We sell washing equipment to vehicle wash bays and food plants. Their pressure-washer hoses lie on wet floors, where people trip and hoses wear, so we want a wall-mounted hose reel with a hand crank.

1. Volume: 1,500 a year.
2. Hose: it stores at least 15 m, wound by hand, of compact 3/8 inch high-pressure hose, 17 mm outside, which may be wound down to a 75 mm radius.
3. Water: 200 bar working pressure at up to 80 °C. Nothing yields in a 300 bar factory test. The passage is nowhere under 6 mm across.
4. Connections: both hoses end in G3/8 union nuts with 60° cones. The supply hose rises from below and must not twist as the reel turns.
5. Space: at most 430 mm out from the wall, 370 mm along it and 340 mm high. The walls are concrete or solid masonry.
6. Mass: at most 8 kg empty, so that one person can hang it.
7. Abuse: a 300 N pull on the hose in any direction, or 150 N on the crank with the hose snagged, leaves no permanent bend.
8. Winding: at most 50 N at the handle while the hose drags with 25 N.
9. Paying out: the reel must not run on when the pull stops. Parked by hand at any point, it holds against a 10 N pull on the hose.
10. Washdown: daily hot water and detergent. No closed space may hold water.
11. Service: the pressure connections and their seals can be renewed with the reel on the wall.
12. Cost: this is an upper-middle product. Long life and a clean look come before the lowest price, but volume does not excuse costly tooling.

We are a general metalware maker with cutting, forming, machining, welding and finishing under one roof. Regular suppliers provide castings, forgings, mouldings, rubber, springs, coatings, bearings, fasteners and hydraulic fittings.

# The design

## Sizing the spool from the hose

A drum of 152 mm has a 76 mm radius, so even the inside of the hose's bend stays above 75 mm. A length of 138 mm takes eight wraps of 17 mm. Three layers hold 8 × 2π × (84.5 + 101.5 + 118.5) mm = 15.3 m laid perfectly, which leaves nothing for uneven winding by hand. A fourth layer brings this to 22 m, or about 20 m by hand. It reaches a 144 mm radius, so the inner flange is 300 mm. The outer one is 338 mm, because it carries the crank: on 300 mm the middle of the grip would turn at 122 mm, and winding could take 57 N where 50 N is allowed. Now it turns at 141 mm.

The axis stands 235 mm from the wall. The grip sweeps a 158 mm radius, which leaves 77 mm for knuckles.

## Main choices

| Question | Chosen | Alternative | Why it loses |
|---|---|---|---|
| Support | One arm, spool overhung | An arm at each end | The crank must move outside the far arm. That takes an extra arm, bearing and crank, and at about 363 mm wide before any running gap it saves no room |
| Hose outlet | Outside the outer flange | Fitting inside the drum | It cannot be reached once the drum is welded, so need 11 fails |
| Bearing | Long plastic sleeve | Ball bearings | They need seals against daily hot washdown |
| Holding | Friction screw | Ratchet | It parks only in steps and does not brake the spool as hose pays out |

## Water through a turning axle

The axle turns with the spool and is the water pipe. A bought right-angle hose-reel swivel, rated 275 bar and 120 °C, screws into its end at the bracket. The standing half points its G3/8 nipple down. An O-ring of 2 mm cord in a 1.5 mm recess seals the joint with 25% squeeze.

At the other end a bought elbow, rated 315 bar, leads to a bent tube with a welded G3/8 nipple. The hose leaves along the flange, passes a rubber-lined clamp and slants through a slot onto the drum. The clamp is there to keep the hose's pull off the tube at full payout, and a rubber guard covers the slot's edge.

The tube is 15 × 2 mm. At 300 bar its hoop stress is 30 × (7.5² + 5.5²)/(7.5² − 5.5²) = 100 MPa, against 210 MPa yield.

## Carrying an overhung spool

The spool turns in a fixed nylon hub. Its sleeve reaches through the inner flange to 80 mm from the arm, under the wound hose. The bearing is 89 mm long; without the sleeve it would be 44 mm, and the reaction at its end would more than double. The 30 mm bore runs on a 29.6 mm axle, with room for nylon to swell in hot water.

A support disc inside the drum and a retaining washer outside the arm limit end movement, each through an acetal thrust washer. A snap ring holds the retaining washer, so the spool stays on while the swivel is off.

The bracket is 4 mm sheet with 18 mm turned edges, welded shut at the corners. Its worst pull is along the wall, over the front of the outer flange's rim: 300 N × 0.403 m = 121 N m at the arm's root. The lipped section of about 740 mm³ then sees about 163 MPa.

The wall flange is 96 mm wide and takes two columns of two screws. Counting only the column farther from the edge on which the flange tips, each screw is drawn with 300 × 413/(2 × 68) = 0.9 kN, and the weight of reel and hose adds 0.1 kN. A single column on a 60 mm flange would draw each with 2.6 kN, which could pull out of masonry. The mounting instructions, still to be written, must ask for steel anchors good for 1.2 kN each in the wall at hand, at 54 mm spacing.

## Braking and parking with one screw

A knurled M8 screw loads a spring, which presses a brass pad on the axle. The spring rate is about 25 N/mm, so 3.4 mm of travel (2.7 turns) gives 85 N. With friction coefficients of 0.2 at the pad and 0.3 at the hub, drag, leaving out the spool's weight, is 85 N × 14.8 mm × 0.5 = 0.6 N m. The screw then meets the pad's stem. Finger-tight at 0.4 N m it pushes with about 250 N, which gives 1.9 N m. A 10 N pull on the outer layer needs 1.4 N m.

## Pieces, materials and processes

At 1,500 a year, press tools and moulds are hard to repay, so the shapes suit cutting, spinning and turning.

| Piece | Material | Process | What it asks of the shape |
|---|---|---|---|
| Bracket | 304, 4 mm | Laser, press brake, corner welds, polish | Narrow corner reliefs that weld shut |
| Inner, outer flange | 304, 1.2 and 2 mm | Spin, trim, polish; drill and mill the outer one | A profile that only rises, rounded corners |
| Drum | 304, 1.2 mm | Laser, roll, weld, polish | Drain holes cut in the flat |
| Support disc, retaining washer | 304, 3 mm | Laser; turn the washer's cone | Plain outlines |
| Axle | 304 | Turn, groove, tap | Shoulders that locate disc and flange |
| Hub | PA6 | Turn, drill, tap | Bore and collar in one chucking |
| Thrust washers | Acetal, 2 mm | Cut from sheet | Flat rings |
| Drag pad; screw; spring | Brass; 303; spring steel 301 | Turn; turn; coil | Pad and spring pass the insert's thread |
| Outlet tube, nipple | 304 | Bend; turn from hexagon | One bend; a welding socket |
| Spindle, handle washer | 303 | Turn; broach the spindle's socket | Stock thread and countersink |
| Grip | Black acetal | Turn | A bore with one step |

Welded pieces are 304, because free-cutting 303 welds poorly. The outer flange is thicker because it is also the crank's arm.

Swivel, elbow, clamps with studs, spacers and nuts, snap ring, O-ring, edge guard, M8 insert, backing washer and the wall, hub and handle screws are bought.

## Order of assembly

1. Weld support disc and outer flange to the axle. Slide the drum over the disc, weld it to the outer flange and stitch it to the disc from the open end, then weld on the inner flange.
2. Weld the clamp studs. Fit edge guard, elbow, tube with nipple, clamps and handle.
3. Screw the hub to the bracket and melt in the insert.
4. Slide the axle through the hub with its thrust washers. Add retaining washer, snap ring, O-ring and swivel.
5. Drop pad and spring through the insert, add the drag screw and test at 300 bar.
6. Screw the reel to the wall.

## Check against the brief

| Need | Verdict |
|---|---|
| 1, 12 Volume, cost | Volume met: no press tools or moulds to repay. Cost and long life are open: not costed, and the sleeve's wear is still to be worked out |
| 2 Hose | Met: about 20 m wound by hand against 15 m, 76 mm drum radius against 75 mm |
| 3 Water | Passage met, 7 mm in the swivel against 6 mm. Made walls see an estimated 140 MPa at most at 300 bar; to be tested, once the supplier agrees to 300 bar for the swivel, which is rated 275 bar; if not, a stronger one is needed. Its 120 °C covers 80 °C, but the O-ring's FKM grade must be confirmed for hot water |
| 4 Connections | Met: G3/8 male with cone seats, inlet on a swivel |
| 5 Space | Met as drawn: 404 of 430 mm out, 367 of 370 mm along the wall, 338 of 340 mm high |
| 6 Mass | Met as drawn: about 7.2 of 8 kg by volume |
| 7 Abuse | To be tested: 163 MPa nominal in the bracket, but peaks at its corners and round the handle's hole, a sideways pull over the rim of the thin inner flange or the wide outer one and the clamp's hold on a fully paid-out hose are not worked out. They must be before release, and a flange that yields needs thicker sheet. Four wall screws in two columns load their anchors with about 1 kN each, which the anchors chosen must hold in the wall at hand |
| 8 Winding | To be tested: 24 N for the hose on a full spool, 3 N for a swivel friction of 0.45 N m and 16 to 22 N for the bearing at a friction coefficient of 0.3, where hand and hose both pull down and load it most, make 43 to 49 N at the middle of the grip. That leaves almost nothing for more friction than assumed, so the force must be measured, with the drag's spring slack: left set, its 0.6 N m adds 4 N and can pass 50 N. If the force is too high even so, the sleeve needs a plastic with less friction |
| 9 Paying out | To be tested: parked, 1.9 N m against 1.4 N m for the pull and about 0.3 N m for the off-centre crank and outlet, on assumed friction; if it slips, the drag screw needs a wider head. Run-on is not shown: how far a full spool turns on against the drag has to be calculated |
| 10 Washdown | To be tested: the disc has notches, and the drum has 18 drains of 8 mm all round on each side of it. At any angle the edge of one is within 7° of the bottom, so 74.8 × (1 − cos 7°) = 0.6 mm of water stays at most; a single drain parked at the top would let the drum hold about 0.6 litres. Whether the drains also run freely under wound hose is to be tested with water |
| 11 Service | Met: swivel, elbow and tube unscrew with the spool in place, held by a strap wrench |

Weak spots:

- Each further 1 N m of swivel friction adds at least 7 N at the grip, so winding under full pressure is likely to exceed 50 N. This stays open: if the buyer wants need 8 met under pressure, the swivel must turn more easily.
- The first layer's centre line bends to 84.5 mm. Hose that needs 90 mm or more, as many standard types do, is excluded.
- The grip stands square to the dished flange, so it leans 6°.
- The hub screws hold in threads cut in nylon, which creeps when hot. Whether they stay tight is open; if not, they need brass inserts.
- The drag screw's head is 5 mm from the arm, so it is turned with the fingertips.

## Open points

For the buyer: must need 8 also hold while the hose is under pressure?

design.py (build123d, millimetres) builds the pieces and their assembly, and ends with product, the parts list, where each made piece names the folder of its shop programs. Its other words: bodies: what moves as one, the first standing still; joins: how the copies of a body hold; joints: a tree, each at 0 in the pose drawn; after: joints that move first; holds_by: the pair that keeps a setting, or hand, or load; stops: copies that meet at the end of a range; springs: their two ends; order: each copy with the way it comes from, and how far; show: about six seconds of the product at work; stands: false if it is held, hung or bolted down; mounted: what a wall, door or bench holds; comes_out: pulls right out; carries: the load of its use; yearly: how many are made in a year; spec: the ratings, loads, sizes and flows of such a product; turn: leaves its place by turning.

FILE: design.py
"""Wall-mounted stainless hose reel with a hand crank, for 200 bar and up to 20 m of 3/8 inch hose."""

from collections import namedtuple
from math import atan2, cos, degrees, hypot, radians, tan

from build123d import *


Thread = namedtuple("Thread", "d pitch drill angle", defaults=[60])
M6, M8 = Thread(6, 1, 5), Thread(8, 1.25, 6.8)
G38 = Thread(16.66, 1.337, 15.3, 55)  # ISO 228 G3/8, for both hoses and both ends of the axle
SHEET, THICK_SHEET, PLATE = 1.2, 2, 3  # drum and inner flange; outer flange; support disc
EDGE, CUT_PLAY = 0.5, 0.4  # usual chamfer, and the play of a laser-cut fit

# Bracket
REACH, NOSE = 235, 45  # from the axis to the wall and to the tip
BRACKET_T, WALL_W, WALL_H, NOSE_H, LIP, LIP_CORNER = 4, 96, 222, 90, 18, 2
ROOT_R, LIP_R = 10, 8  # outer radii of the bends
NOTCH_W, NOTCH_R, EAR_L, EAR_W = 2, 0.5, 6, 9.5  # the corners are welded shut and dressed; the filler is left out
FIXING_W, FIXING_RISE = 9, 6  # for M8 screws in steel anchors, whose heads cannot pass
FIXING_X, FIXING_GAP, FIXING_PITCH = 55, 54, 150  # middle of the two columns, their spacing, and the screws' in each
ARM_ROOT, ROOT_Z, NOSE_Z = REACH - ROOT_R, WALL_H / 2 - LIP_R, NOSE_H / 2 - LIP_R
NOTCH_Z = ROOT_Z - EDGE
TAPER = degrees(atan2(ROOT_Z - NOSE_Z, ARM_ROOT + NOSE))
ARM_EDGE = hypot(ROOT_Z - NOSE_Z, ARM_ROOT + NOSE)

# Bearing
HUB_D, HUB_L, COLLAR_D, COLLAR_L = 80, 35, 50, 9
SCREW_SQUARE, SCREW_HOLE = 48, 6.6
HUB_TAPPED, HUB_DRILLED = 19, 23
HUB_BORE, JOURNAL_D, END_PLAY = 30, 29.6, 1.5  # room for the nylon to swell when hot and wet
SLEEVE_L, SLEEVE_HOLE = 45, 54  # the hub reaches through the inner flange, under the hose's weight
THRUST_T, RETAINER_D, FLANGE_GAP = 2, 45, 3
RING_ROOT, RING_WIRE, RING_GROOVE, RING_GAP = 28, 2, 2.2, 3  # DIN 7993 A30 snap ring and its groove
RING_AT, RING_CONE, RING_PROUD = 2.5, 2, 2  # groove from the axle's end, the washer's cone, axle past the washer

# Drag
DRAG_X, DRAG_L, DRAG_HEAD_D, DRAG_HEAD_L = 12, 20, 14, 9
INSERT_HOLE, INSERT_L = 9.7, 12.7  # for an M8 heat-set insert, 10.2 over its knurl
INSERT_SUNK, INSERT_DRILLED = 0.5, 15  # with room below it for the melt
PAD_HOLE, PAD_D, PAD_L, PAD_STEM_D = 6.6, 6.4, 4, 3.6  # it passes the insert's thread
SPRING_D, SPRING_WIRE, SPRING_COILS, SPRING_FREE, SPRING_L = 6.3, 1.2, 5.5, 14.4, 11

# Spool
INNER_FLANGE_D, OUTER_FLANGE_D = 300, 338  # the outer one carries the crank
FLANGE_DEPTH, DISH, RIM_R = 22, 6, 6
STEP_FLOOR_D, STEP_D, STEP_DEPTH = 137, 145, 3.5
DRUM_D, DRUM_L = 152, 138
DISC_D = DRUM_D - 2 * SHEET - CUT_PLAY
WINDOW_D, WINDOW_R, WINDOWS, DRAIN_D, WEEP_D = 30, 45, 6, 10, 8
WEEP_STEP, WEEP_ROWS = 20, (23, 115)  # degrees between the drum's drains, and a row on each side of the support disc
SLOT_W, SLOT_R, SLOT_START, SLOT_ARC = 30, 97, -25, 60  # the hose slants through the outer flange onto the drum
GUARD_WALL, GUARD_LIP = 1.5, 4

# Axle and outlet
AXLE_D, AXLE_PROUD, WATERWAY = 32, 5.5, 10
STUD_L, PORT_TAPPED = 12, 18  # the G3/8 studs of swivel and elbow, and their ports
PORT_D, PORT_L, PORT_CORD = 22, 1.5, 2  # recess for an O-ring 18 x 2
ELBOW_AF, ELBOW_L, ELBOW_IN = 19, 28, 10  # its flats, from its middle to the stud's end, and screwed in
UNION_AF, UNION_START, UNION_END, TUBE_STOP = 27, 19, 36, 21  # ISO 8434-1 L15, from the elbow's middle
TUBE_D, TUBE_WALL, TUBE_R = 15, 2, 30
TUBE_LEG, TUBE_BEND, TUBE_STRAIGHT, OUTLET_ANGLE = 80, 160, 30, -145  # the hose bends no tighter than on the drum
TUBE_HOLE, TUBE_DRILLED, TUBE_IN = 15.2, 8.5, 8  # welding socket
OUTLET_AF, OUTLET_HEX_L, OUTLET_THREAD_L = 22, 12, 12

# Clamps of hose and gooseneck
CLAMP_D, CLAMP_W, CLAMP_T, CLAMP_REACH, CLAMP_HOLE = 15, 15, 0.8, 19, 6.4  # DIN 3016-1, tight on hose of 15.5 to 17
CLAMP_ARC, CLAMP_KNEE, LINER_T, LINER_LIP = 306, 1.5, 1.5, 1
CLAMP_R, CLAMP_ANGLE = 118, -40  # between the hose's ferrule and the slot
STAY_R, STAY_ANGLE, STAY_SKEW = 107.5, -121, -133.5  # just behind the nipple
SPACER_D, SPACER_BORE, SPACER_L, CLAMP_STUD_L = 15, 8.2, 5, 16
BAND_D = CLAMP_D + 2 * (LINER_T + CLAMP_T)
CLAMP_TABS = BAND_D / 2 - CLAMP_KNEE - (BAND_D / 2 + CLAMP_KNEE) * cos(radians(CLAMP_ARC))

# Swivel
HEX_AF, HEX_D, HEX_L, HEX_CHAMFER = 24, 28, 8, 1.2
BODY_D, BODY_TOP, BODY_BOTTOM, NIPPLE_L = 25, 12, 16, 16
NECK_D, NECK_L = 16, 2
NECK_IN, SWIVEL_BORE, SWIVEL_PLAY = 6, 7, 0.05
BALL_D, BALLS_IN = 3, 4  # the row of balls that takes the water's thrust is drawn as one ring
CONE_SEAT_D = 14  # ISO 8434-6, 60 degrees

# Handle
CRANK_R, CRANK_ANGLE, CRANK_HOLE = 146, 122, 8.5
GRIP_D, GRIP_L, GRIP_ROUND = 24, 85, 1.5
HANDLE_WASHER_D, HANDLE_WASHER_T, COUNTERSINK_D = 24, 5, 17.92  # ISO 10642 M8
BACKING_BORE, BACKING_T = 8.4, 2  # ISO 7093 M8
GRIP_BORE, GRIP_RECESS_D, GRIP_RECESS_L, GRIP_PLAY = 15, 20, 6, 1
SPINDLE_D, SPINDLE_HEAD_D, SPINDLE_HEAD_L, SPINDLE_TAPPED, SPINDLE_DRILLED = 14.7, 19.7, 5, 14, 18
SOCKET_AF, SOCKET_L, SOCKET_DRILL, SOCKET_DRILLED = 8, 5, 8.2, 6.5  # for an ISO 2936 key
BRIDGE = 0.06  # a washer or spacer spans the hollow of the dish
SPINDLE_L = GRIP_L - GRIP_RECESS_L + GRIP_PLAY


def dish(r):
    """Height of a flange's hollow side over its centre, at radius r."""
    return STEP_DEPTH + (r - STEP_D / 2) * tan(radians(DISH))


def overlap(thickness):
    """Height over a flange's centre at which the drum's end meets it."""
    return dish(DRUM_D / 2 - SHEET) - thickness / cos(radians(DISH))


# Places along the axis, from the bracket's drum side
AXIS_Z = OUTER_FLANGE_D / 2
INNER_X = HUB_L + FLANGE_GAP
DRUM_X = INNER_X - overlap(SHEET)
OUTER_X = DRUM_X + DRUM_L - overlap(THICK_SHEET)
HUB_END = HUB_L + SLEEVE_L
DISC_X, RETAINER_X = HUB_END + THRUST_T + END_PLAY, -(COLLAR_L + THRUST_T + PLATE)
AXLE_X = RETAINER_X - RING_PROUD
AXLE_L = OUTER_X + AXLE_PROUD - AXLE_X
DISC_SEAT, FLANGE_SEAT = DISC_X + PLATE - AXLE_X, OUTER_X - THICK_SHEET - AXLE_X  # along the axle
ELBOW_X = AXLE_X + AXLE_L - ELBOW_IN + ELBOW_L
BODY_X = AXLE_X - HEX_L - NECK_L - BODY_D / 2
UP = (Align.CENTER, Align.CENTER, Align.MIN)


def rod(d, start, end, mode=Mode.ADD, on=Plane.XY):
    """A cylinder between two heights over a plane."""
    with Locations(on.offset(start)):
        Cylinder(d / 2, end - start, align=UP, mode=mode)


def bore(d, start, end, on=Plane.XY):
    rod(d, start, end, Mode.SUBTRACT, on)


def hexagon(flats, start, end, mode=Mode.ADD, on=Plane.XY):
    with BuildSketch(on.offset(start)) as outline:
        RegularPolygon(flats / 2, 6, major_radius=False)
    extrude(outline.sketch, end - start, mode=mode)


def drilled(mouth, d, depth):
    """A blind hole along the normal of the plane mouth, with the drill's point."""
    bore(d, 0, depth, mouth)
    with Locations(mouth.offset(depth)):
        Cone(d / 2, 0, d / 2 / tan(radians(59)), align=UP, mode=Mode.SUBTRACT)


def tapped(mouth, thread, thread_depth, drill_depth):
    drilled(mouth, thread.drill, drill_depth)
    bore(thread.d, 0, thread_depth, mouth)


def rims(builder, d, *heights):
    """The round edges of diameter d at these heights."""
    circles = builder.edges().filter_by(GeomType.CIRCLE)
    return [e for e in circles for z in heights if abs(2 * e.radius - d) + abs(e.arc_center.Z - z) < 0.001]


def ring(outside, inside, thickness):
    with BuildPart() as washer:
        rod(outside, 0, thickness)
        bore(inside, 0, thickness)
    return washer.part


def fold(radius, leg, length, mitred=False):
    """A bend of the bracket with its leg: it leaves the origin along y, turns to -x and runs along z."""
    with BuildPart() as flap:
        with BuildSketch():
            with BuildLine():
                bend = CenterArc((-radius, 0), radius, 0, 90)
                Line(bend @ 1, (-leg, radius))
                offset(amount=BRACKET_T, side=Side.LEFT)
            make_face()
        extrude(amount=length, dir=(0, 0, 1))
        if mitred:
            split(bisect_by=Plane((-ROOT_R, 0, 0), z_dir=(1, 0, 1)))
            fillet(flap.edges().group_by(Axis.Z)[-1].sort_by(Axis.X)[0], LIP_CORNER)
    return flap.part


def arm_outline():
    with BuildSketch() as arm:
        Polygon((-NOSE, -NOSE_Z), (ARM_ROOT, -ROOT_Z), (ARM_ROOT, ROOT_Z), (-NOSE, NOSE_Z), align=None)
        Circle((COLLAR_D + CUT_PLAY) / 2, mode=Mode.SUBTRACT)
        with GridLocations(SCREW_SQUARE, SCREW_SQUARE, 2, 2):
            Circle(SCREW_HOLE / 2, mode=Mode.SUBTRACT)
    return arm.sketch


def fixing_slots():
    with BuildSketch() as slots:
        with GridLocations(FIXING_GAP, FIXING_PITCH, 2, 2):
            SlotCenterPoint((0, FIXING_RISE / 2), (0, FIXING_RISE), FIXING_W)
    return slots.sketch


def make_bracket():
    with BuildPart() as bracket:
        add(Pos(0, ARM_ROOT, ROOT_Z) * Rot(X=90 + TAPER) * fold(LIP_R, LIP, ARM_EDGE, mitred=True))
        wall_lip = Plane((-ROOT_R, REACH, -ROOT_Z), (0, 1, 0), (-1, 0, 0))
        add(wall_lip * fold(LIP_R, LIP, WALL_W - ROOT_R, mitred=True))
        add(wall_lip.offset(-EAR_L) * fold(LIP_R, EAR_W, EAR_L))  # runs on over the corner
        mirror(about=Plane.XY)
        extrude(Plane.YZ * arm_outline(), -BRACKET_T)
        add(Pos(0, ARM_ROOT, -ROOT_Z) * fold(ROOT_R, WALL_W, 2 * ROOT_Z))
        extrude(Pos(-FIXING_X, REACH) * (Plane.XZ * fixing_slots()), BRACKET_T, mode=Mode.SUBTRACT)
        for z in (NOTCH_Z, -NOTCH_Z):
            with BuildPart(Pos(-ROOT_R, ARM_ROOT, z), mode=Mode.SUBTRACT) as notch:
                Box(2 * ROOT_R, 2 * ROOT_R, NOTCH_W, align=(Align.MIN, Align.MIN, Align.CENTER))
                fillet(notch.edges().filter_by(Plane.XY), NOTCH_R)
    return bracket.part


def make_hub():
    top = Plane((0, HUB_D / 2, DRAG_X), z_dir=(0, -1, 0))
    with BuildPart() as hub:
        rod(HUB_D, 0, HUB_L)
        rod(COLLAR_D, -COLLAR_L, HUB_END)
        bore(HUB_BORE, -COLLAR_L, HUB_END)
        chamfer(rims(hub, HUB_D, HUB_L) + rims(hub, COLLAR_D, HUB_END) + rims(hub, HUB_BORE, -COLLAR_L, HUB_END), EDGE)
        for place in GridLocations(SCREW_SQUARE, SCREW_SQUARE, 2, 2):
            tapped(Plane(place), M6, HUB_TAPPED, HUB_DRILLED)
        drilled(top, INSERT_HOLE, INSERT_DRILLED)
        bore(PAD_HOLE, 0, HUB_D / 2, top)
    return hub.part


def make_thrust_washer():
    return ring(COLLAR_D, HUB_BORE, THRUST_T)


def make_retaining_washer():
    with BuildPart() as washer:
        add(ring(RETAINER_D, HUB_BORE, PLATE))
        chamfer(rims(washer, HUB_BORE, 0), RING_CONE)  # keeps the snap ring in its groove
    return washer.part


def make_snap_ring():  # keeps the spool on while the swivel is off
    with BuildPart() as snap:
        Torus((RING_ROOT + RING_WIRE) / 2, RING_WIRE / 2)
        with Locations((RING_ROOT / 2, 0)):
            Box(RING_ROOT, RING_GAP, 2 * RING_WIRE, mode=Mode.SUBTRACT)
    return snap.part


def make_drag_pad():  # the spring presses it on the axle; to park, the screw bears on its stem
    with BuildPart() as pad:
        rod(PAD_D, -PAD_L, 0)
        rod(PAD_STEM_D, 0, SPRING_L)
        chamfer(rims(pad, PAD_STEM_D, SPRING_L), EDGE / 2)
    return pad.part


def make_drag_spring():
    return ring(SPRING_D, SPRING_D - 2 * SPRING_WIRE, SPRING_L)


def make_drag_screw():
    with BuildPart() as screw:
        rod(M8.d, -DRAG_L, 0)
        rod(DRAG_HEAD_D, 0, DRAG_HEAD_L)  # finely knurled
        chamfer(rims(screw, DRAG_HEAD_D, 0, DRAG_HEAD_L), EDGE)
        chamfer(rims(screw, M8.d, -DRAG_L), 2 * EDGE)
    return screw.part


def flange_line(d, thickness, centre_hole):
    """The hollow side of a flange as (radius, height): centre, step into the drum, dish and turned rim."""
    rim = d / 2 - thickness
    corners = (STEP_FLOOR_D / 2, 0), (STEP_D / 2, STEP_DEPTH), (rim, dish(rim))
    with BuildLine() as line:
        FilletPolyline((centre_hole / 2, 0), *corners, (rim, FLANGE_DEPTH), radius=(2 * thickness, 3 * thickness, RIM_R))
    return line.wire()


def on_dish(r, angle):
    """A place on a flange's hollow side, square to the sheet."""
    return Rot(Z=angle) * Pos(r, 0, dish(r)) * Rot(Y=-DISH)


CRANK = on_dish(CRANK_R, CRANK_ANGLE)


def flange(d, thickness, centre_hole):
    hollow_side = flange_line(d, thickness, centre_hole)
    with BuildPart() as disc:
        with BuildSketch(Plane.XZ):
            with BuildLine():
                add(hollow_side)
                offset(amount=thickness, side=Side.RIGHT)
            make_face()
        revolve()
    return disc.part


def hose_slot(margin=0):
    """The room of the slot in the outer flange, with a margin all round."""
    middle = CenterArc((0, 0), SLOT_R, SLOT_START, SLOT_ARC)
    with BuildPart() as slot:
        with BuildSketch():
            SlotArc(middle, SLOT_W + 2 * margin)
        extrude(amount=FLANGE_DEPTH, both=True)
    return slot.part


def make_inner_flange():
    return flange(INNER_FLANGE_D, SHEET, SLEEVE_HOLE)


def make_outer_flange():  # it is the crank's arm
    slot = hose_slot()
    with BuildPart() as disc:
        add(flange(OUTER_FLANGE_D, THICK_SHEET, HUB_BORE))
        bore(CRANK_HOLE, -2 * THICK_SHEET, THICK_SHEET, Plane(CRANK))
        add(slot, mode=Mode.SUBTRACT)
    return disc.part


def make_drum():  # its butt seam is welded and dressed flush
    with BuildPart() as drum:
        rod(DRUM_D, 0, DRUM_L)
        bore(DRUM_D - 2 * SHEET, 0, DRUM_L)
        for angle in range(0, 180, WEEP_STEP):  # each bore makes two drains, opposite each other
            for row in WEEP_ROWS:
                bore(WEEP_D, -DRUM_D, DRUM_D, Plane(Rot(Z=angle) * Pos(Z=row) * Rot(Y=90)))
    return drum.part


def dish_band(thickness):
    """A ring that follows the middle of the outer flange's sheet, past the slot."""
    with BuildPart() as band:
        with BuildSketch(Plane.XZ):
            with Locations(Location((SLOT_R, dish(SLOT_R)), DISH) * Pos(Y=-THICK_SHEET / 2)):
                Rectangle(2 * SLOT_W, thickness)
        revolve()
    return band.part


def make_edge_guard():  # a strip whose butted ends are drawn closed
    rim, cuts = hose_slot(GUARD_LIP), [hose_slot(-GUARD_WALL), dish_band(THICK_SHEET) - hose_slot()]
    with BuildPart() as guard:
        add(dish_band(THICK_SHEET + 2 * GUARD_WALL))
        add(rim, mode=Mode.INTERSECT)
        add(cuts, mode=Mode.SUBTRACT)
    return guard.part


def make_support_disc():
    with BuildPart() as disc:
        with BuildSketch():
            Circle(DISC_D / 2)
            Circle(HUB_BORE / 2, mode=Mode.SUBTRACT)
            with PolarLocations(WINDOW_R, WINDOWS):
                Circle(WINDOW_D / 2, mode=Mode.SUBTRACT)
            with PolarLocations(DISC_D / 2, WINDOWS):
                Circle(DRAIN_D / 2, mode=Mode.SUBTRACT)
        extrude(amount=PLATE)
    return disc.part


def make_hose_clamp():  # a P-clip, with its tabs drawn together
    with BuildPart() as clamp:
        with BuildSketch(Plane.XZ):
            with BuildLine():
                tab = Line((CLAMP_W / 2, 0), (-CLAMP_REACH, 0))
                loop = JernArc(tab @ 1, tab % 1, BAND_D / 2, -CLAMP_ARC)
                knee = JernArc(loop @ 1, loop % 1, CLAMP_KNEE, CLAMP_ARC - 180)
                Line(knee @ 1, (CLAMP_W / 2, CLAMP_TABS))
                offset(amount=CLAMP_T, side=Side.RIGHT)
            make_face()
        extrude(amount=CLAMP_W / 2, both=True)
        fillet(clamp.edges().filter_by(Axis.Z).group_by(Axis.X)[-1], CLAMP_W / 3)
        bore(CLAMP_HOLE, 0, CLAMP_TABS)
    return clamp.part


def make_clamp_liner():  # its lips cover the band's edges
    half = CLAMP_W / 2 + LINER_LIP
    with BuildPart() as liner:
        with BuildSketch(Plane.XZ):
            with Locations((CLAMP_D / 2, 0)):
                Rectangle(LINER_T + CLAMP_T + LINER_LIP, 2 * half, align=(Align.MIN, Align.CENTER))
            with Locations((CLAMP_D / 2 + LINER_T, 0)):
                Rectangle(CLAMP_W, CLAMP_W, align=(Align.MIN, Align.CENTER), mode=Mode.SUBTRACT)
        revolve()
    return liner.part


def make_clamp_spacer():
    return ring(SPACER_D, SPACER_BORE, SPACER_L)


def make_axle():
    with BuildPart() as axle:
        rod(JOURNAL_D, 0, AXLE_L)
        rod(AXLE_D, DISC_SEAT, FLANGE_SEAT)
        chamfer(rims(axle, JOURNAL_D, 0, AXLE_L), EDGE)
        with Locations((0, 0, RING_AT)):
            Torus((RING_ROOT + RING_GROOVE) / 2, RING_GROOVE / 2, mode=Mode.SUBTRACT)
        bore(G38.drill, 0, AXLE_L)
        bore(G38.d, 0, PORT_TAPPED)
        bore(G38.d, AXLE_L - PORT_TAPPED, AXLE_L)
        bore(PORT_D, 0, PORT_L)
    return axle.part


def make_outlet_elbow():  # with its union nut
    with BuildPart() as elbow:
        with BuildSketch(Plane.XZ) as side:
            with Locations((-ELBOW_AF / 2, ELBOW_AF / 2)):
                Rectangle(ELBOW_AF / 2 + UNION_START, ELBOW_AF, align=(Align.MIN, Align.MAX))
                Rectangle(ELBOW_AF, ELBOW_AF / 2 + ELBOW_L - STUD_L, align=(Align.MIN, Align.MAX))
            fillet(side.vertices().sort_by_distance((-ELBOW_AF, ELBOW_AF))[0], ELBOW_AF / 2)
        extrude(amount=ELBOW_AF / 2, both=True)
        rod(G38.d, -ELBOW_L, STUD_L - ELBOW_L)  # DIN 3852 taper stud R3/8, drawn plain
        hexagon(UNION_AF, UNION_START, UNION_END, on=Plane.YZ)
        bore(TUBE_D, TUBE_STOP, UNION_END, Plane.YZ)
        drilled(Plane.XY.offset(-ELBOW_L), WATERWAY, ELBOW_L)
        drilled(-Plane.YZ.offset(TUBE_STOP), TUBE_D - 2 * TUBE_WALL, TUBE_STOP)
    return elbow.part


def make_outlet_tube():  # a gooseneck that aims the hose along the outer flange
    with BuildPart() as tube:
        with BuildLine():
            leg = Line((0, 0), (TUBE_LEG, 0))
            neck = JernArc(leg @ 1, leg % 1, TUBE_R, TUBE_BEND)
            PolarLine(neck @ 1, TUBE_STRAIGHT, TUBE_BEND)
        with BuildSketch(Plane.YZ):
            Circle(TUBE_D / 2)
            Circle(TUBE_D / 2 - TUBE_WALL, mode=Mode.SUBTRACT)
        sweep()
    return tube.part


def nipple(builder, root, length):
    """A G3/8 stud below root, drilled up to the origin, with the cone seat for a hose's union."""
    mouth = root - length
    rod(G38.d, mouth, root)
    chamfer(rims(builder, G38.d, mouth), EDGE)
    drilled(Plane.XY.offset(mouth), WATERWAY, -mouth)
    with Locations(-Plane.XY.offset(mouth)):
        CounterSinkHole(WATERWAY / 2, CONE_SEAT_D / 2, length, 60)


def make_outlet_nipple():
    with BuildPart() as outlet:
        hexagon(OUTLET_AF, -OUTLET_HEX_L, 0)
        nipple(outlet, -OUTLET_HEX_L, OUTLET_THREAD_L)
        drilled(-Plane.XY, TUBE_HOLE, TUBE_DRILLED)
    return outlet.part

def make_swivel_housing():  # the turning half of the swivel
    with BuildPart() as housing:
        rod(HEX_D, -HEX_L, 0)
        chamfer(rims(housing, HEX_D, -HEX_L), 2 * HEX_CHAMFER, HEX_CHAMFER, reference=housing.faces().sort_by(Axis.Z)[0])
        hexagon(HEX_AF, -HEX_L, 0, Mode.INTERSECT)
        rod(G38.d, 0, STUD_L)
        chamfer(rims(housing, G38.d, STUD_L), 2 * EDGE)
        bore(NECK_D, -HEX_L, NECK_IN - HEX_L)
        bore(SWIVEL_BORE, -HEX_L, STUD_L)
        with Locations((0, 0, BALLS_IN - HEX_L)):
            Torus(NECK_D / 2, (BALL_D + SWIVEL_PLAY) / 2, mode=Mode.SUBTRACT)
    return housing.part


def make_swivel_body():  # the standing half of the swivel
    neck = BODY_D / 2 + NECK_L + NECK_IN - SWIVEL_PLAY
    with BuildPart() as body:
        rod(BODY_D, -BODY_BOTTOM, BODY_TOP)
        chamfer(rims(body, BODY_D, -BODY_BOTTOM, BODY_TOP), EDGE)
        rod(NECK_D - SWIVEL_PLAY, 0, neck, on=Plane.YZ)
        with Locations(Plane.YZ.offset(BODY_D / 2 + NECK_L + BALLS_IN)):
            Torus(NECK_D / 2, BALL_D / 2)
        nipple(body, -BODY_BOTTOM, NIPPLE_L)
        drilled(-Plane.YZ.offset(neck), SWIVEL_BORE, neck)
    return body.part

def make_grip():
    with BuildPart() as grip:
        rod(GRIP_D, 0, GRIP_L)
        fillet(rims(grip, GRIP_D, 0, GRIP_L), GRIP_ROUND)
        bore(GRIP_BORE, 0, GRIP_L)
        bore(GRIP_RECESS_D, GRIP_L - GRIP_RECESS_L, GRIP_L)
    return grip.part


def make_spindle():
    top = SPINDLE_L + SPINDLE_HEAD_L
    with BuildPart() as spindle:
        rod(SPINDLE_D, 0, SPINDLE_L)
        rod(SPINDLE_HEAD_D, SPINDLE_L, top)
        chamfer(rims(spindle, SPINDLE_D, 0) + rims(spindle, SPINDLE_HEAD_D, top), EDGE)
        tapped(Plane.XY, M8, SPINDLE_TAPPED, SPINDLE_DRILLED)
        drilled(-Plane.XY.offset(top), SOCKET_DRILL, SOCKET_DRILLED)
        hexagon(SOCKET_AF, top - SOCKET_L, top, Mode.SUBTRACT)
    return spindle.part


def make_handle_washer():
    with BuildPart() as washer:
        rod(HANDLE_WASHER_D, 0, HANDLE_WASHER_T)
        chamfer(rims(washer, HANDLE_WASHER_D, HANDLE_WASHER_T), EDGE)
        with Locations((0, 0, HANDLE_WASHER_T)):
            CounterSinkHole(CRANK_HOLE / 2, COUNTERSINK_D / 2, counter_sink_angle=90)
    return washer.part


def make_screw(d, length, head_d, head_l, crown, key):
    """A bought screw with a hexagon socket."""
    with BuildPart() as screw:
        rod(d, -length, 0)
        rod(head_d, 0, head_l)
        fillet(rims(screw, head_d, head_l), crown)
        hexagon(key, 0.45 * head_l, head_l, Mode.SUBTRACT)
    return screw.part


def make_handle_screw():
    head_l = (COUNTERSINK_D - M8.d) / 2
    with BuildPart() as screw:
        rod(M8.d, -20, 0)
        with Locations((0, 0, -head_l)):
            Cone(M8.d / 2, COUNTERSINK_D / 2, head_l, align=UP)
        hexagon(5, -3.5, 0, Mode.SUBTRACT)
    return screw.part


def make_backing_washer():
    return ring(HANDLE_WASHER_D, BACKING_BORE, BACKING_T)


def make_clamp_stud():
    with BuildPart() as stud:
        rod(7.5, 0, 0.8)
        rod(M6.d, 0, CLAMP_STUD_L)
    return stud.part


def make_clamp_nut():
    with BuildPart() as nut:
        hexagon(10, 0, 5.2)
        rod(9.4, 0, 7)
        bore(M6.d, 0, 7)
    return nut.part


def make_insert():  # the knurl that melts into the hub is left off
    return ring(INSERT_HOLE, M8.d, INSERT_L)


def make_port_o_ring():  # as it is before the squeeze
    with BuildPart() as seal:
        Torus((PORT_D - PORT_CORD) / 2, PORT_CORD / 2)
    return seal.part


def on_axis(x):
    """A place on the reel's axis: z along it, x toward the wall, y up."""
    return Pos(x, 0, AXIS_Z) * Plane.YZ.location


FLIP = Rot(X=180)
HANDLE = on_axis(OUTER_X) * CRANK
ELBOW = on_axis(ELBOW_X) * Rot(Z=OUTLET_ANGLE)
NECK_END = ELBOW * Pos(TUBE_STOP + TUBE_LEG, TUBE_R) * Rot(Z=TUBE_BEND) * Pos(Y=-TUBE_R)
OUTLET = NECK_END * Pos(TUBE_STRAIGHT - TUBE_IN) * Rot(Y=-90)
LOOP = Pos(-CLAMP_REACH, 0, BAND_D / 2) * Rot(X=90)  # from a clamp's hole
STUDS = on_axis(OUTER_X) * [on_dish(CLAMP_R, CLAMP_ANGLE), on_dish(STAY_R, STAY_ANGLE) * Rot(Z=STAY_SKEW)]
CLAMPS = [stud * Pos(Z=BRIDGE + SPACER_L) for stud in STUDS]

if __name__ == "__main__":
    wall_screw = make_screw(d=8, length=40, head_d=14, head_l=4.4, crown=3.7, key=5)
    hub_screw = make_screw(d=6, length=20, head_d=10, head_l=6, crown=0.5, key=5)
    thrust_washer, hose_clamp, clamp_liner = make_thrust_washer(), make_hose_clamp(), make_clamp_liner()
    clamp_stud, clamp_spacer, clamp_nut = make_clamp_stud(), make_clamp_spacer(), make_clamp_nut()
    fixings = Pos(-FIXING_X, REACH - BRACKET_T, AXIS_Z + FIXING_RISE) * Rot(X=90)
    pad = Pos(DRAG_X, 0, AXIS_Z + JOURNAL_D / 2 + PAD_L)
    assembly = Compound(children=[
        Pos(Z=AXIS_Z) * make_bracket(),  # Bracket-1
        *[fixings * p * wall_screw for p in GridLocations(FIXING_GAP, FIXING_PITCH, 2, 2)],  # Wall screw
        on_axis(0) * make_hub(),  # Hub-1
        *[on_axis(-BRACKET_T) * p * FLIP * hub_screw for p in GridLocations(SCREW_SQUARE, SCREW_SQUARE, 2, 2)],  # Hub screw
        pad * make_drag_pad(),  # Drag pad-1
        pad * make_drag_spring(),  # Drag spring-1
        Pos(DRAG_X, 0, AXIS_Z + HUB_D / 2 - INSERT_SUNK) * FLIP * make_insert(),  # Insert-1
        pad * Pos(Z=SPRING_L + DRAG_L) * make_drag_screw(),  # Drag screw-1
        *[on_axis(x) * thrust_washer for x in (HUB_END, -COLLAR_L - THRUST_T)],  # Thrust washer
        on_axis(RETAINER_X) * make_retaining_washer(),  # Retaining washer-1
        on_axis(AXLE_X + RING_AT) * make_snap_ring(),  # Snap ring-1
        on_axis(AXLE_X) * make_axle(),  # Axle-1
        on_axis(DISC_X) * make_support_disc(),  # Support disc-1
        on_axis(INNER_X) * FLIP * make_inner_flange(),  # Inner flange-1
        on_axis(DRUM_X) * make_drum(),  # Drum-1
        on_axis(OUTER_X) * make_outer_flange(),  # Outer flange-1
        on_axis(OUTER_X) * make_edge_guard(),  # Edge guard-1
        ELBOW * make_outlet_elbow(),  # Outlet elbow-1
        ELBOW * Pos(TUBE_STOP) * make_outlet_tube(),  # Outlet tube-1
        OUTLET * make_outlet_nipple(),  # Outlet nipple-1
        *[p * clamp_stud for p in STUDS],  # Clamp stud
        *[p * Pos(Z=BRIDGE) * clamp_spacer for p in STUDS],  # Clamp spacer
        *[p * hose_clamp for p in CLAMPS],  # Hose clamp
        *[p * LOOP * clamp_liner for p in CLAMPS],  # Clamp liner
        *[p * Pos(Z=CLAMP_TABS) * clamp_nut for p in CLAMPS],  # Clamp nut
        HANDLE * Pos(Z=-THICK_SHEET) * FLIP * make_handle_washer(),  # Handle washer-1
        HANDLE * Pos(Z=-THICK_SHEET - HANDLE_WASHER_T) * FLIP * make_handle_screw(),  # Handle screw-1
        HANDLE * Pos(Z=BRIDGE) * make_backing_washer(),  # Backing washer-1
        HANDLE * Pos(Z=BRIDGE + BACKING_T) * make_spindle(),  # Spindle-1
        HANDLE * Pos(Z=BRIDGE + BACKING_T + GRIP_PLAY / 2) * make_grip(),  # Grip-1
        on_axis(AXLE_X) * Rot(Z=30) * make_swivel_housing(),  # Swivel housing-1
        on_axis(AXLE_X + PORT_L / 2) * make_port_o_ring(),  # Port O-ring-1
        Pos(BODY_X, 0, AXIS_Z) * make_swivel_body(),  # Swivel body-1
    ])


def made(folder, material="stainless steel 304", finish="stainless steel", **more):
    return {"folder": folder, "material": material, "finish": finish, **more}


def stainless(name, **more):
    return {"bought": name, "material": "stainless steel 304", "finish": "stainless steel", **more}


def thread(size, male, start, end, on=Plane.XY):
    return {"male": male, "d": size.d, "pitch": size.pitch, "from": on.offset(start).origin, "to": on.offset(end).origin}


def copies(name, count):
    return [f"{name}-{n + 1}" for n in range(count)]


def put(way, travel, *names):
    return {"put": names, "from": way, "travel": travel}


X, Y, Z = Vector(1, 0, 0), Vector(0, 1, 0), Vector(0, 0, 1)
HANDLE_WAY, OUTLET_WAY, LEG_WAY = Plane(HANDLE).z_dir, -Plane(OUTLET).z_dir, Plane(ELBOW).x_dir
CENTRE, GRIP_MIDDLE = Z * AXIS_Z, HANDLE.position + HANDLE_WAY * GRIP_L / 2
CREAM, POLISHED = "#ece0bf plastic", "polished stainless steel"
PRESSURE_WALLS = "Swivel body-1", "Swivel housing-1", "Axle-1", "Outlet elbow-1", "Outlet tube-1", "Outlet nipple-1"
SPRING_SEAT = CENTRE + X * DRAG_X + Z * (JOURNAL_D / 2 + PAD_L)
SWIVEL = "90 degree hose reel swivel with ball race, G3/8 male x G3/8 male, 275 bar, 120 C"
P_CLIP = "rubber-lined clip DIN 3016-1 15 x 15"

product = {
    "name": "Wall-mounted stainless hose reel",
    "yearly": 1500,
    "pieces": {
        "Bracket": made("bracket", finish=POLISHED),
        "Hub": made("hub", "PA6", CREAM),
        "Thrust washer": made("thrust_washer", "acetal (POM)", CREAM),
        "Retaining washer": made("retaining_washer", finish=POLISHED),
        "Drag pad": made("drag_pad", "brass C360", "brass"),
        "Drag spring": made("drag_spring", "stainless spring steel 301"),
        "Drag screw": made("drag_screw", "stainless steel 303"),
        "Axle": made("axle", threads=[thread(G38, False, PORT_L, PORT_TAPPED), thread(G38, False, AXLE_L, AXLE_L - PORT_TAPPED)]),
        "Support disc": made("support_disc"),
        "Inner flange": made("inner_flange", finish=POLISHED),
        "Outer flange": made("outer_flange", finish=POLISHED),
        "Drum": made("drum", finish=POLISHED),
        "Outlet tube": made("outlet_tube"),
        "Outlet nipple": made("outlet_nipple", threads=[thread(G38, True, -OUTLET_HEX_L, -OUTLET_HEX_L - OUTLET_THREAD_L)]),
        "Handle washer": made("handle_washer", "stainless steel 303", POLISHED),
        "Spindle": made("spindle", "stainless steel 303"),
        "Grip": made("grip", "acetal (POM)", "black plastic"),
        "Swivel housing": stainless(SWIVEL, threads=[thread(G38, True, 0, STUD_L)]),
        "Swivel body": stainless(SWIVEL, finish=POLISHED, threads=[thread(G38, True, -BODY_BOTTOM, -BODY_BOTTOM - NIPPLE_L)]),
        "Outlet elbow": stainless("cutting ring stud elbow L15 x R3/8, 315 bar", threads=[thread(G38, True, STUD_L - ELBOW_L, -ELBOW_L)]),
        "Snap ring": stainless("round wire snap ring DIN 7993 A30", material="stainless spring steel 301", flexible=True),
        "Hose clamp": stainless(P_CLIP, flexible=True),
        "Clamp liner": {"bought": P_CLIP, "material": "rubber EPDM", "finish": "black rubber"},
        "Clamp stud": stainless("weld stud ISO 13918 PT M6 x 16", threads=[thread(M6, True, 2 * M6.pitch, CLAMP_STUD_L)]),
        "Clamp spacer": stainless("spacer sleeve 8.2 x 15 x 5"),
        "Backing washer": stainless("large washer ISO 7093 M8"),
        "Insert": {"bought": "knurled heat-set insert M8, 10.2 x 12.7", "material": "brass C360", "finish": "brass",
                   "threads": [thread(M8, False, 0, INSERT_L)]},
        "Wall screw": {"bought": "ISO7380 M8x40", "finish": "stainless steel"},
        "Hub screw": {"bought": "ISO4762 M6x20", "finish": "stainless steel"},
        "Handle screw": {"bought": "ISO10642 M8x20", "finish": "stainless steel"},
        "Clamp nut": {"bought": "ISO7040 M6", "finish": "stainless steel"},
        "Port O-ring": {"bought": "ORING 18x2", "material": "rubber FKM"},
        "Edge guard": {"bought": "EPDM edge trim for 2 mm sheet", "material": "rubber EPDM", "finish": "black rubber"},
    },
    "bodies": {
        "frame": ["Bracket-1"],
        "spool": ["Axle-1", "Support disc-1", "Inner flange-1", "Drum-1", "Outer flange-1", "Edge guard-1",
                  "Outlet elbow-1", "Outlet tube-1", "Outlet nipple-1", *copies("Hose clamp", 2), *copies("Clamp liner", 2),
                  *copies("Clamp stud", 2), *copies("Clamp spacer", 2), *copies("Clamp nut", 2),
                  "Handle washer-1", "Handle screw-1", "Backing washer-1", "Spindle-1",
                  "Retaining washer-1", "Snap ring-1", "Swivel housing-1", "Port O-ring-1"],
        "inlet": ["Swivel body-1"],
        "grip": ["Grip-1"],
        "drag screw": ["Drag screw-1"],
    },
    "joins": [
        ["Support disc-1", "Axle-1", "weld"],  # TIG, on the shoulder's side
        ["Outer flange-1", "Axle-1", "weld"],  # TIG
        ["Drum-1", "Support disc-1", "weld"],  # TIG stitches
        ["Drum-1", "Inner flange-1", "weld"],  # fine TIG seam, no filler
        ["Outer flange-1", "Drum-1", "weld"],  # fine TIG seam, no filler
        *[[stud, "Outer flange-1", "weld"] for stud in copies("Clamp stud", 2)],  # by capacitor discharge
        ["Outlet nipple-1", "Outlet tube-1", "weld"],  # TIG, tight all round
        ["Outlet tube-1", "Outlet elbow-1", "crimp"],  # the union nut closes a cutting ring on the tube
        ["Outlet elbow-1", "Axle-1", "glue"],  # screwed tight with thread sealant
        ["Handle screw-1", "Spindle-1", "glue"],  # screwed tight with thread locker
        ["Insert-1", "Hub-1", "press"],  # knurled, and melted in by a hot tip
    ],
    "joints": [
        {"name": "drag", "type": "screw", "on": "frame", "moves": "drag screw", "at": CENTRE + X * DRAG_X, "axis": Z,
         "pitch": M8.pitch, "range": [0, 9 * 360], "comes_out": True},
        {"name": "wind", "type": "hinge", "on": "frame", "moves": "spool", "at": CENTRE + X * HUB_L, "axis": X,
         "after": {"drag": 180}, "holds_by": ["Drag pad-1", "Axle-1"]},
        {"name": "swivel", "type": "hinge", "on": "spool", "moves": "inlet", "at": CENTRE + X * (AXLE_X - HEX_L / 2), "axis": X,
         "holds_by": ["Swivel body-1", "Swivel housing-1"]},  # by its seal; in use the supply hose holds it still
        {"name": "grip", "type": "hinge", "on": "spool", "moves": "grip", "at": GRIP_MIDDLE, "axis": HANDLE_WAY},
    ],
    "stops": [{"joint": "drag", "at": 0, "between": ["Drag screw-1", "Drag pad-1"]}],
    "springs": [{"copy": "Drag spring-1", "from": ["frame", SPRING_SEAT], "to": ["drag screw", SPRING_SEAT + Z * SPRING_L]}],
    "order": [
        {"group": "spool", "steps": [
            {"put": ["Axle-1"]},
            put(-X, 120, "Support disc-1"),
            put(X, 30, "Outer flange-1"),
            put(-X, 200, "Drum-1"),
            put(-X, 70, "Inner flange-1"),
            *[put(Plane(stud).z_dir, 20, f"Clamp stud-{n}") for n, stud in enumerate(STUDS, 1)],
            put(X, 30, "Edge guard-1"),  # a strip, worked round the slot by hand
            put(X, 30, "Outlet elbow-1"),
            {"group": "outlet", "steps": [{"put": ["Outlet tube-1"]}, put(OUTLET_WAY, 20, "Outlet nipple-1")]},
            put(LEG_WAY, 20, "@outlet") | {"turn": {"at": ELBOW.position, "axis": LEG_WAY, "angle": 90}},
            *[put(Plane(stud).z_dir, 30, *[f"{name}-{n}" for name in names]) for n, stud in enumerate(STUDS, 1)
              for names in (["Clamp spacer"], ["Hose clamp", "Clamp liner"], ["Clamp nut"])],
            put(-HANDLE_WAY, 20, "Handle washer-1"),
            put(-HANDLE_WAY, 30, "Handle screw-1"),
            put(HANDLE_WAY, 30, "Backing washer-1"),
            {"group": "handle", "steps": [{"put": ["Spindle-1"]}, put(-HANDLE_WAY, 100, "Grip-1")]},
            put(HANDLE_WAY, 30, "@handle"),
            put(-X, 120, "Thrust washer-1")]},
        {"put": ["Bracket-1"]},
        put(X, 20, "Hub-1"),
        put(-X, 30, *copies("Hub screw", 4)),
        put(Z, 30, "Insert-1"),
        put(X, 120, "@spool"),
        put(-X, 20, "Thrust washer-2"),
        put(-X, 20, "Retaining washer-1"),
        put(-X, 20, "Snap ring-1"),
        put(-X, 20, "Port O-ring-1"),
        put(-X, 30, "Swivel housing-1", "Swivel body-1"),
        *[put(Z, 40, name) for name in ("Drag pad-1", "Drag spring-1")],
        {"put": ["Drag screw-1"], "path": [Z * 40, -X * 60]},
        put(-Y, 50, *copies("Wall screw", 4)),
    ],
    "show": [
        {"move": {"drag": 180}, "seconds": 0.6},
        {"move": {"wind": 360, "swivel": -360}, "seconds": 1.6},  # hose is pulled off against the drag
        {"move": {"drag": 630}, "seconds": 0.6},
        {"move": {"wind": -360, "swivel": 360, "grip": 720}, "seconds": 2.8, "steady": True},  # and cranked in
        {"move": {"drag": 0}, "seconds": 0.8},
    ],
    "carries": [{"on": ["Drum-1"], "newtons": 100}],  # 20 m of hose, full of water
    "stands": False,
    "mounted": ["Bracket-1", *copies("Wall screw", 4)],
    "spec": {
        "mates": [["Swivel body-1", "G3/8"], ["Outlet nipple-1", "G3/8"]],
        "loads": [{"on": "Drum-1", "newtons": 300, "way": -Y, "at": CENTRE + X * (DRUM_X + DRUM_L / 2) + Z * DRUM_D / 2},  # pulling
                  {"on": "Grip-1", "newtons": 150, "way": Z.rotate(Axis.X, CRANK_ANGLE), "at": GRIP_MIDDLE},  # a snagged hose
                  *[{"in": name, "bar": 200} for name in PRESSURE_WALLS]],
        "flows": [{"of": "water", "bar": 200, "bore": 6, "in": CENTRE + X * BODY_X - Z * (BODY_BOTTOM + NIPPLE_L - 2),
                   "out": OUTLET.position + OUTLET_WAY * (OUTLET_HEX_L + OUTLET_THREAD_L - 2)}],
    },
}
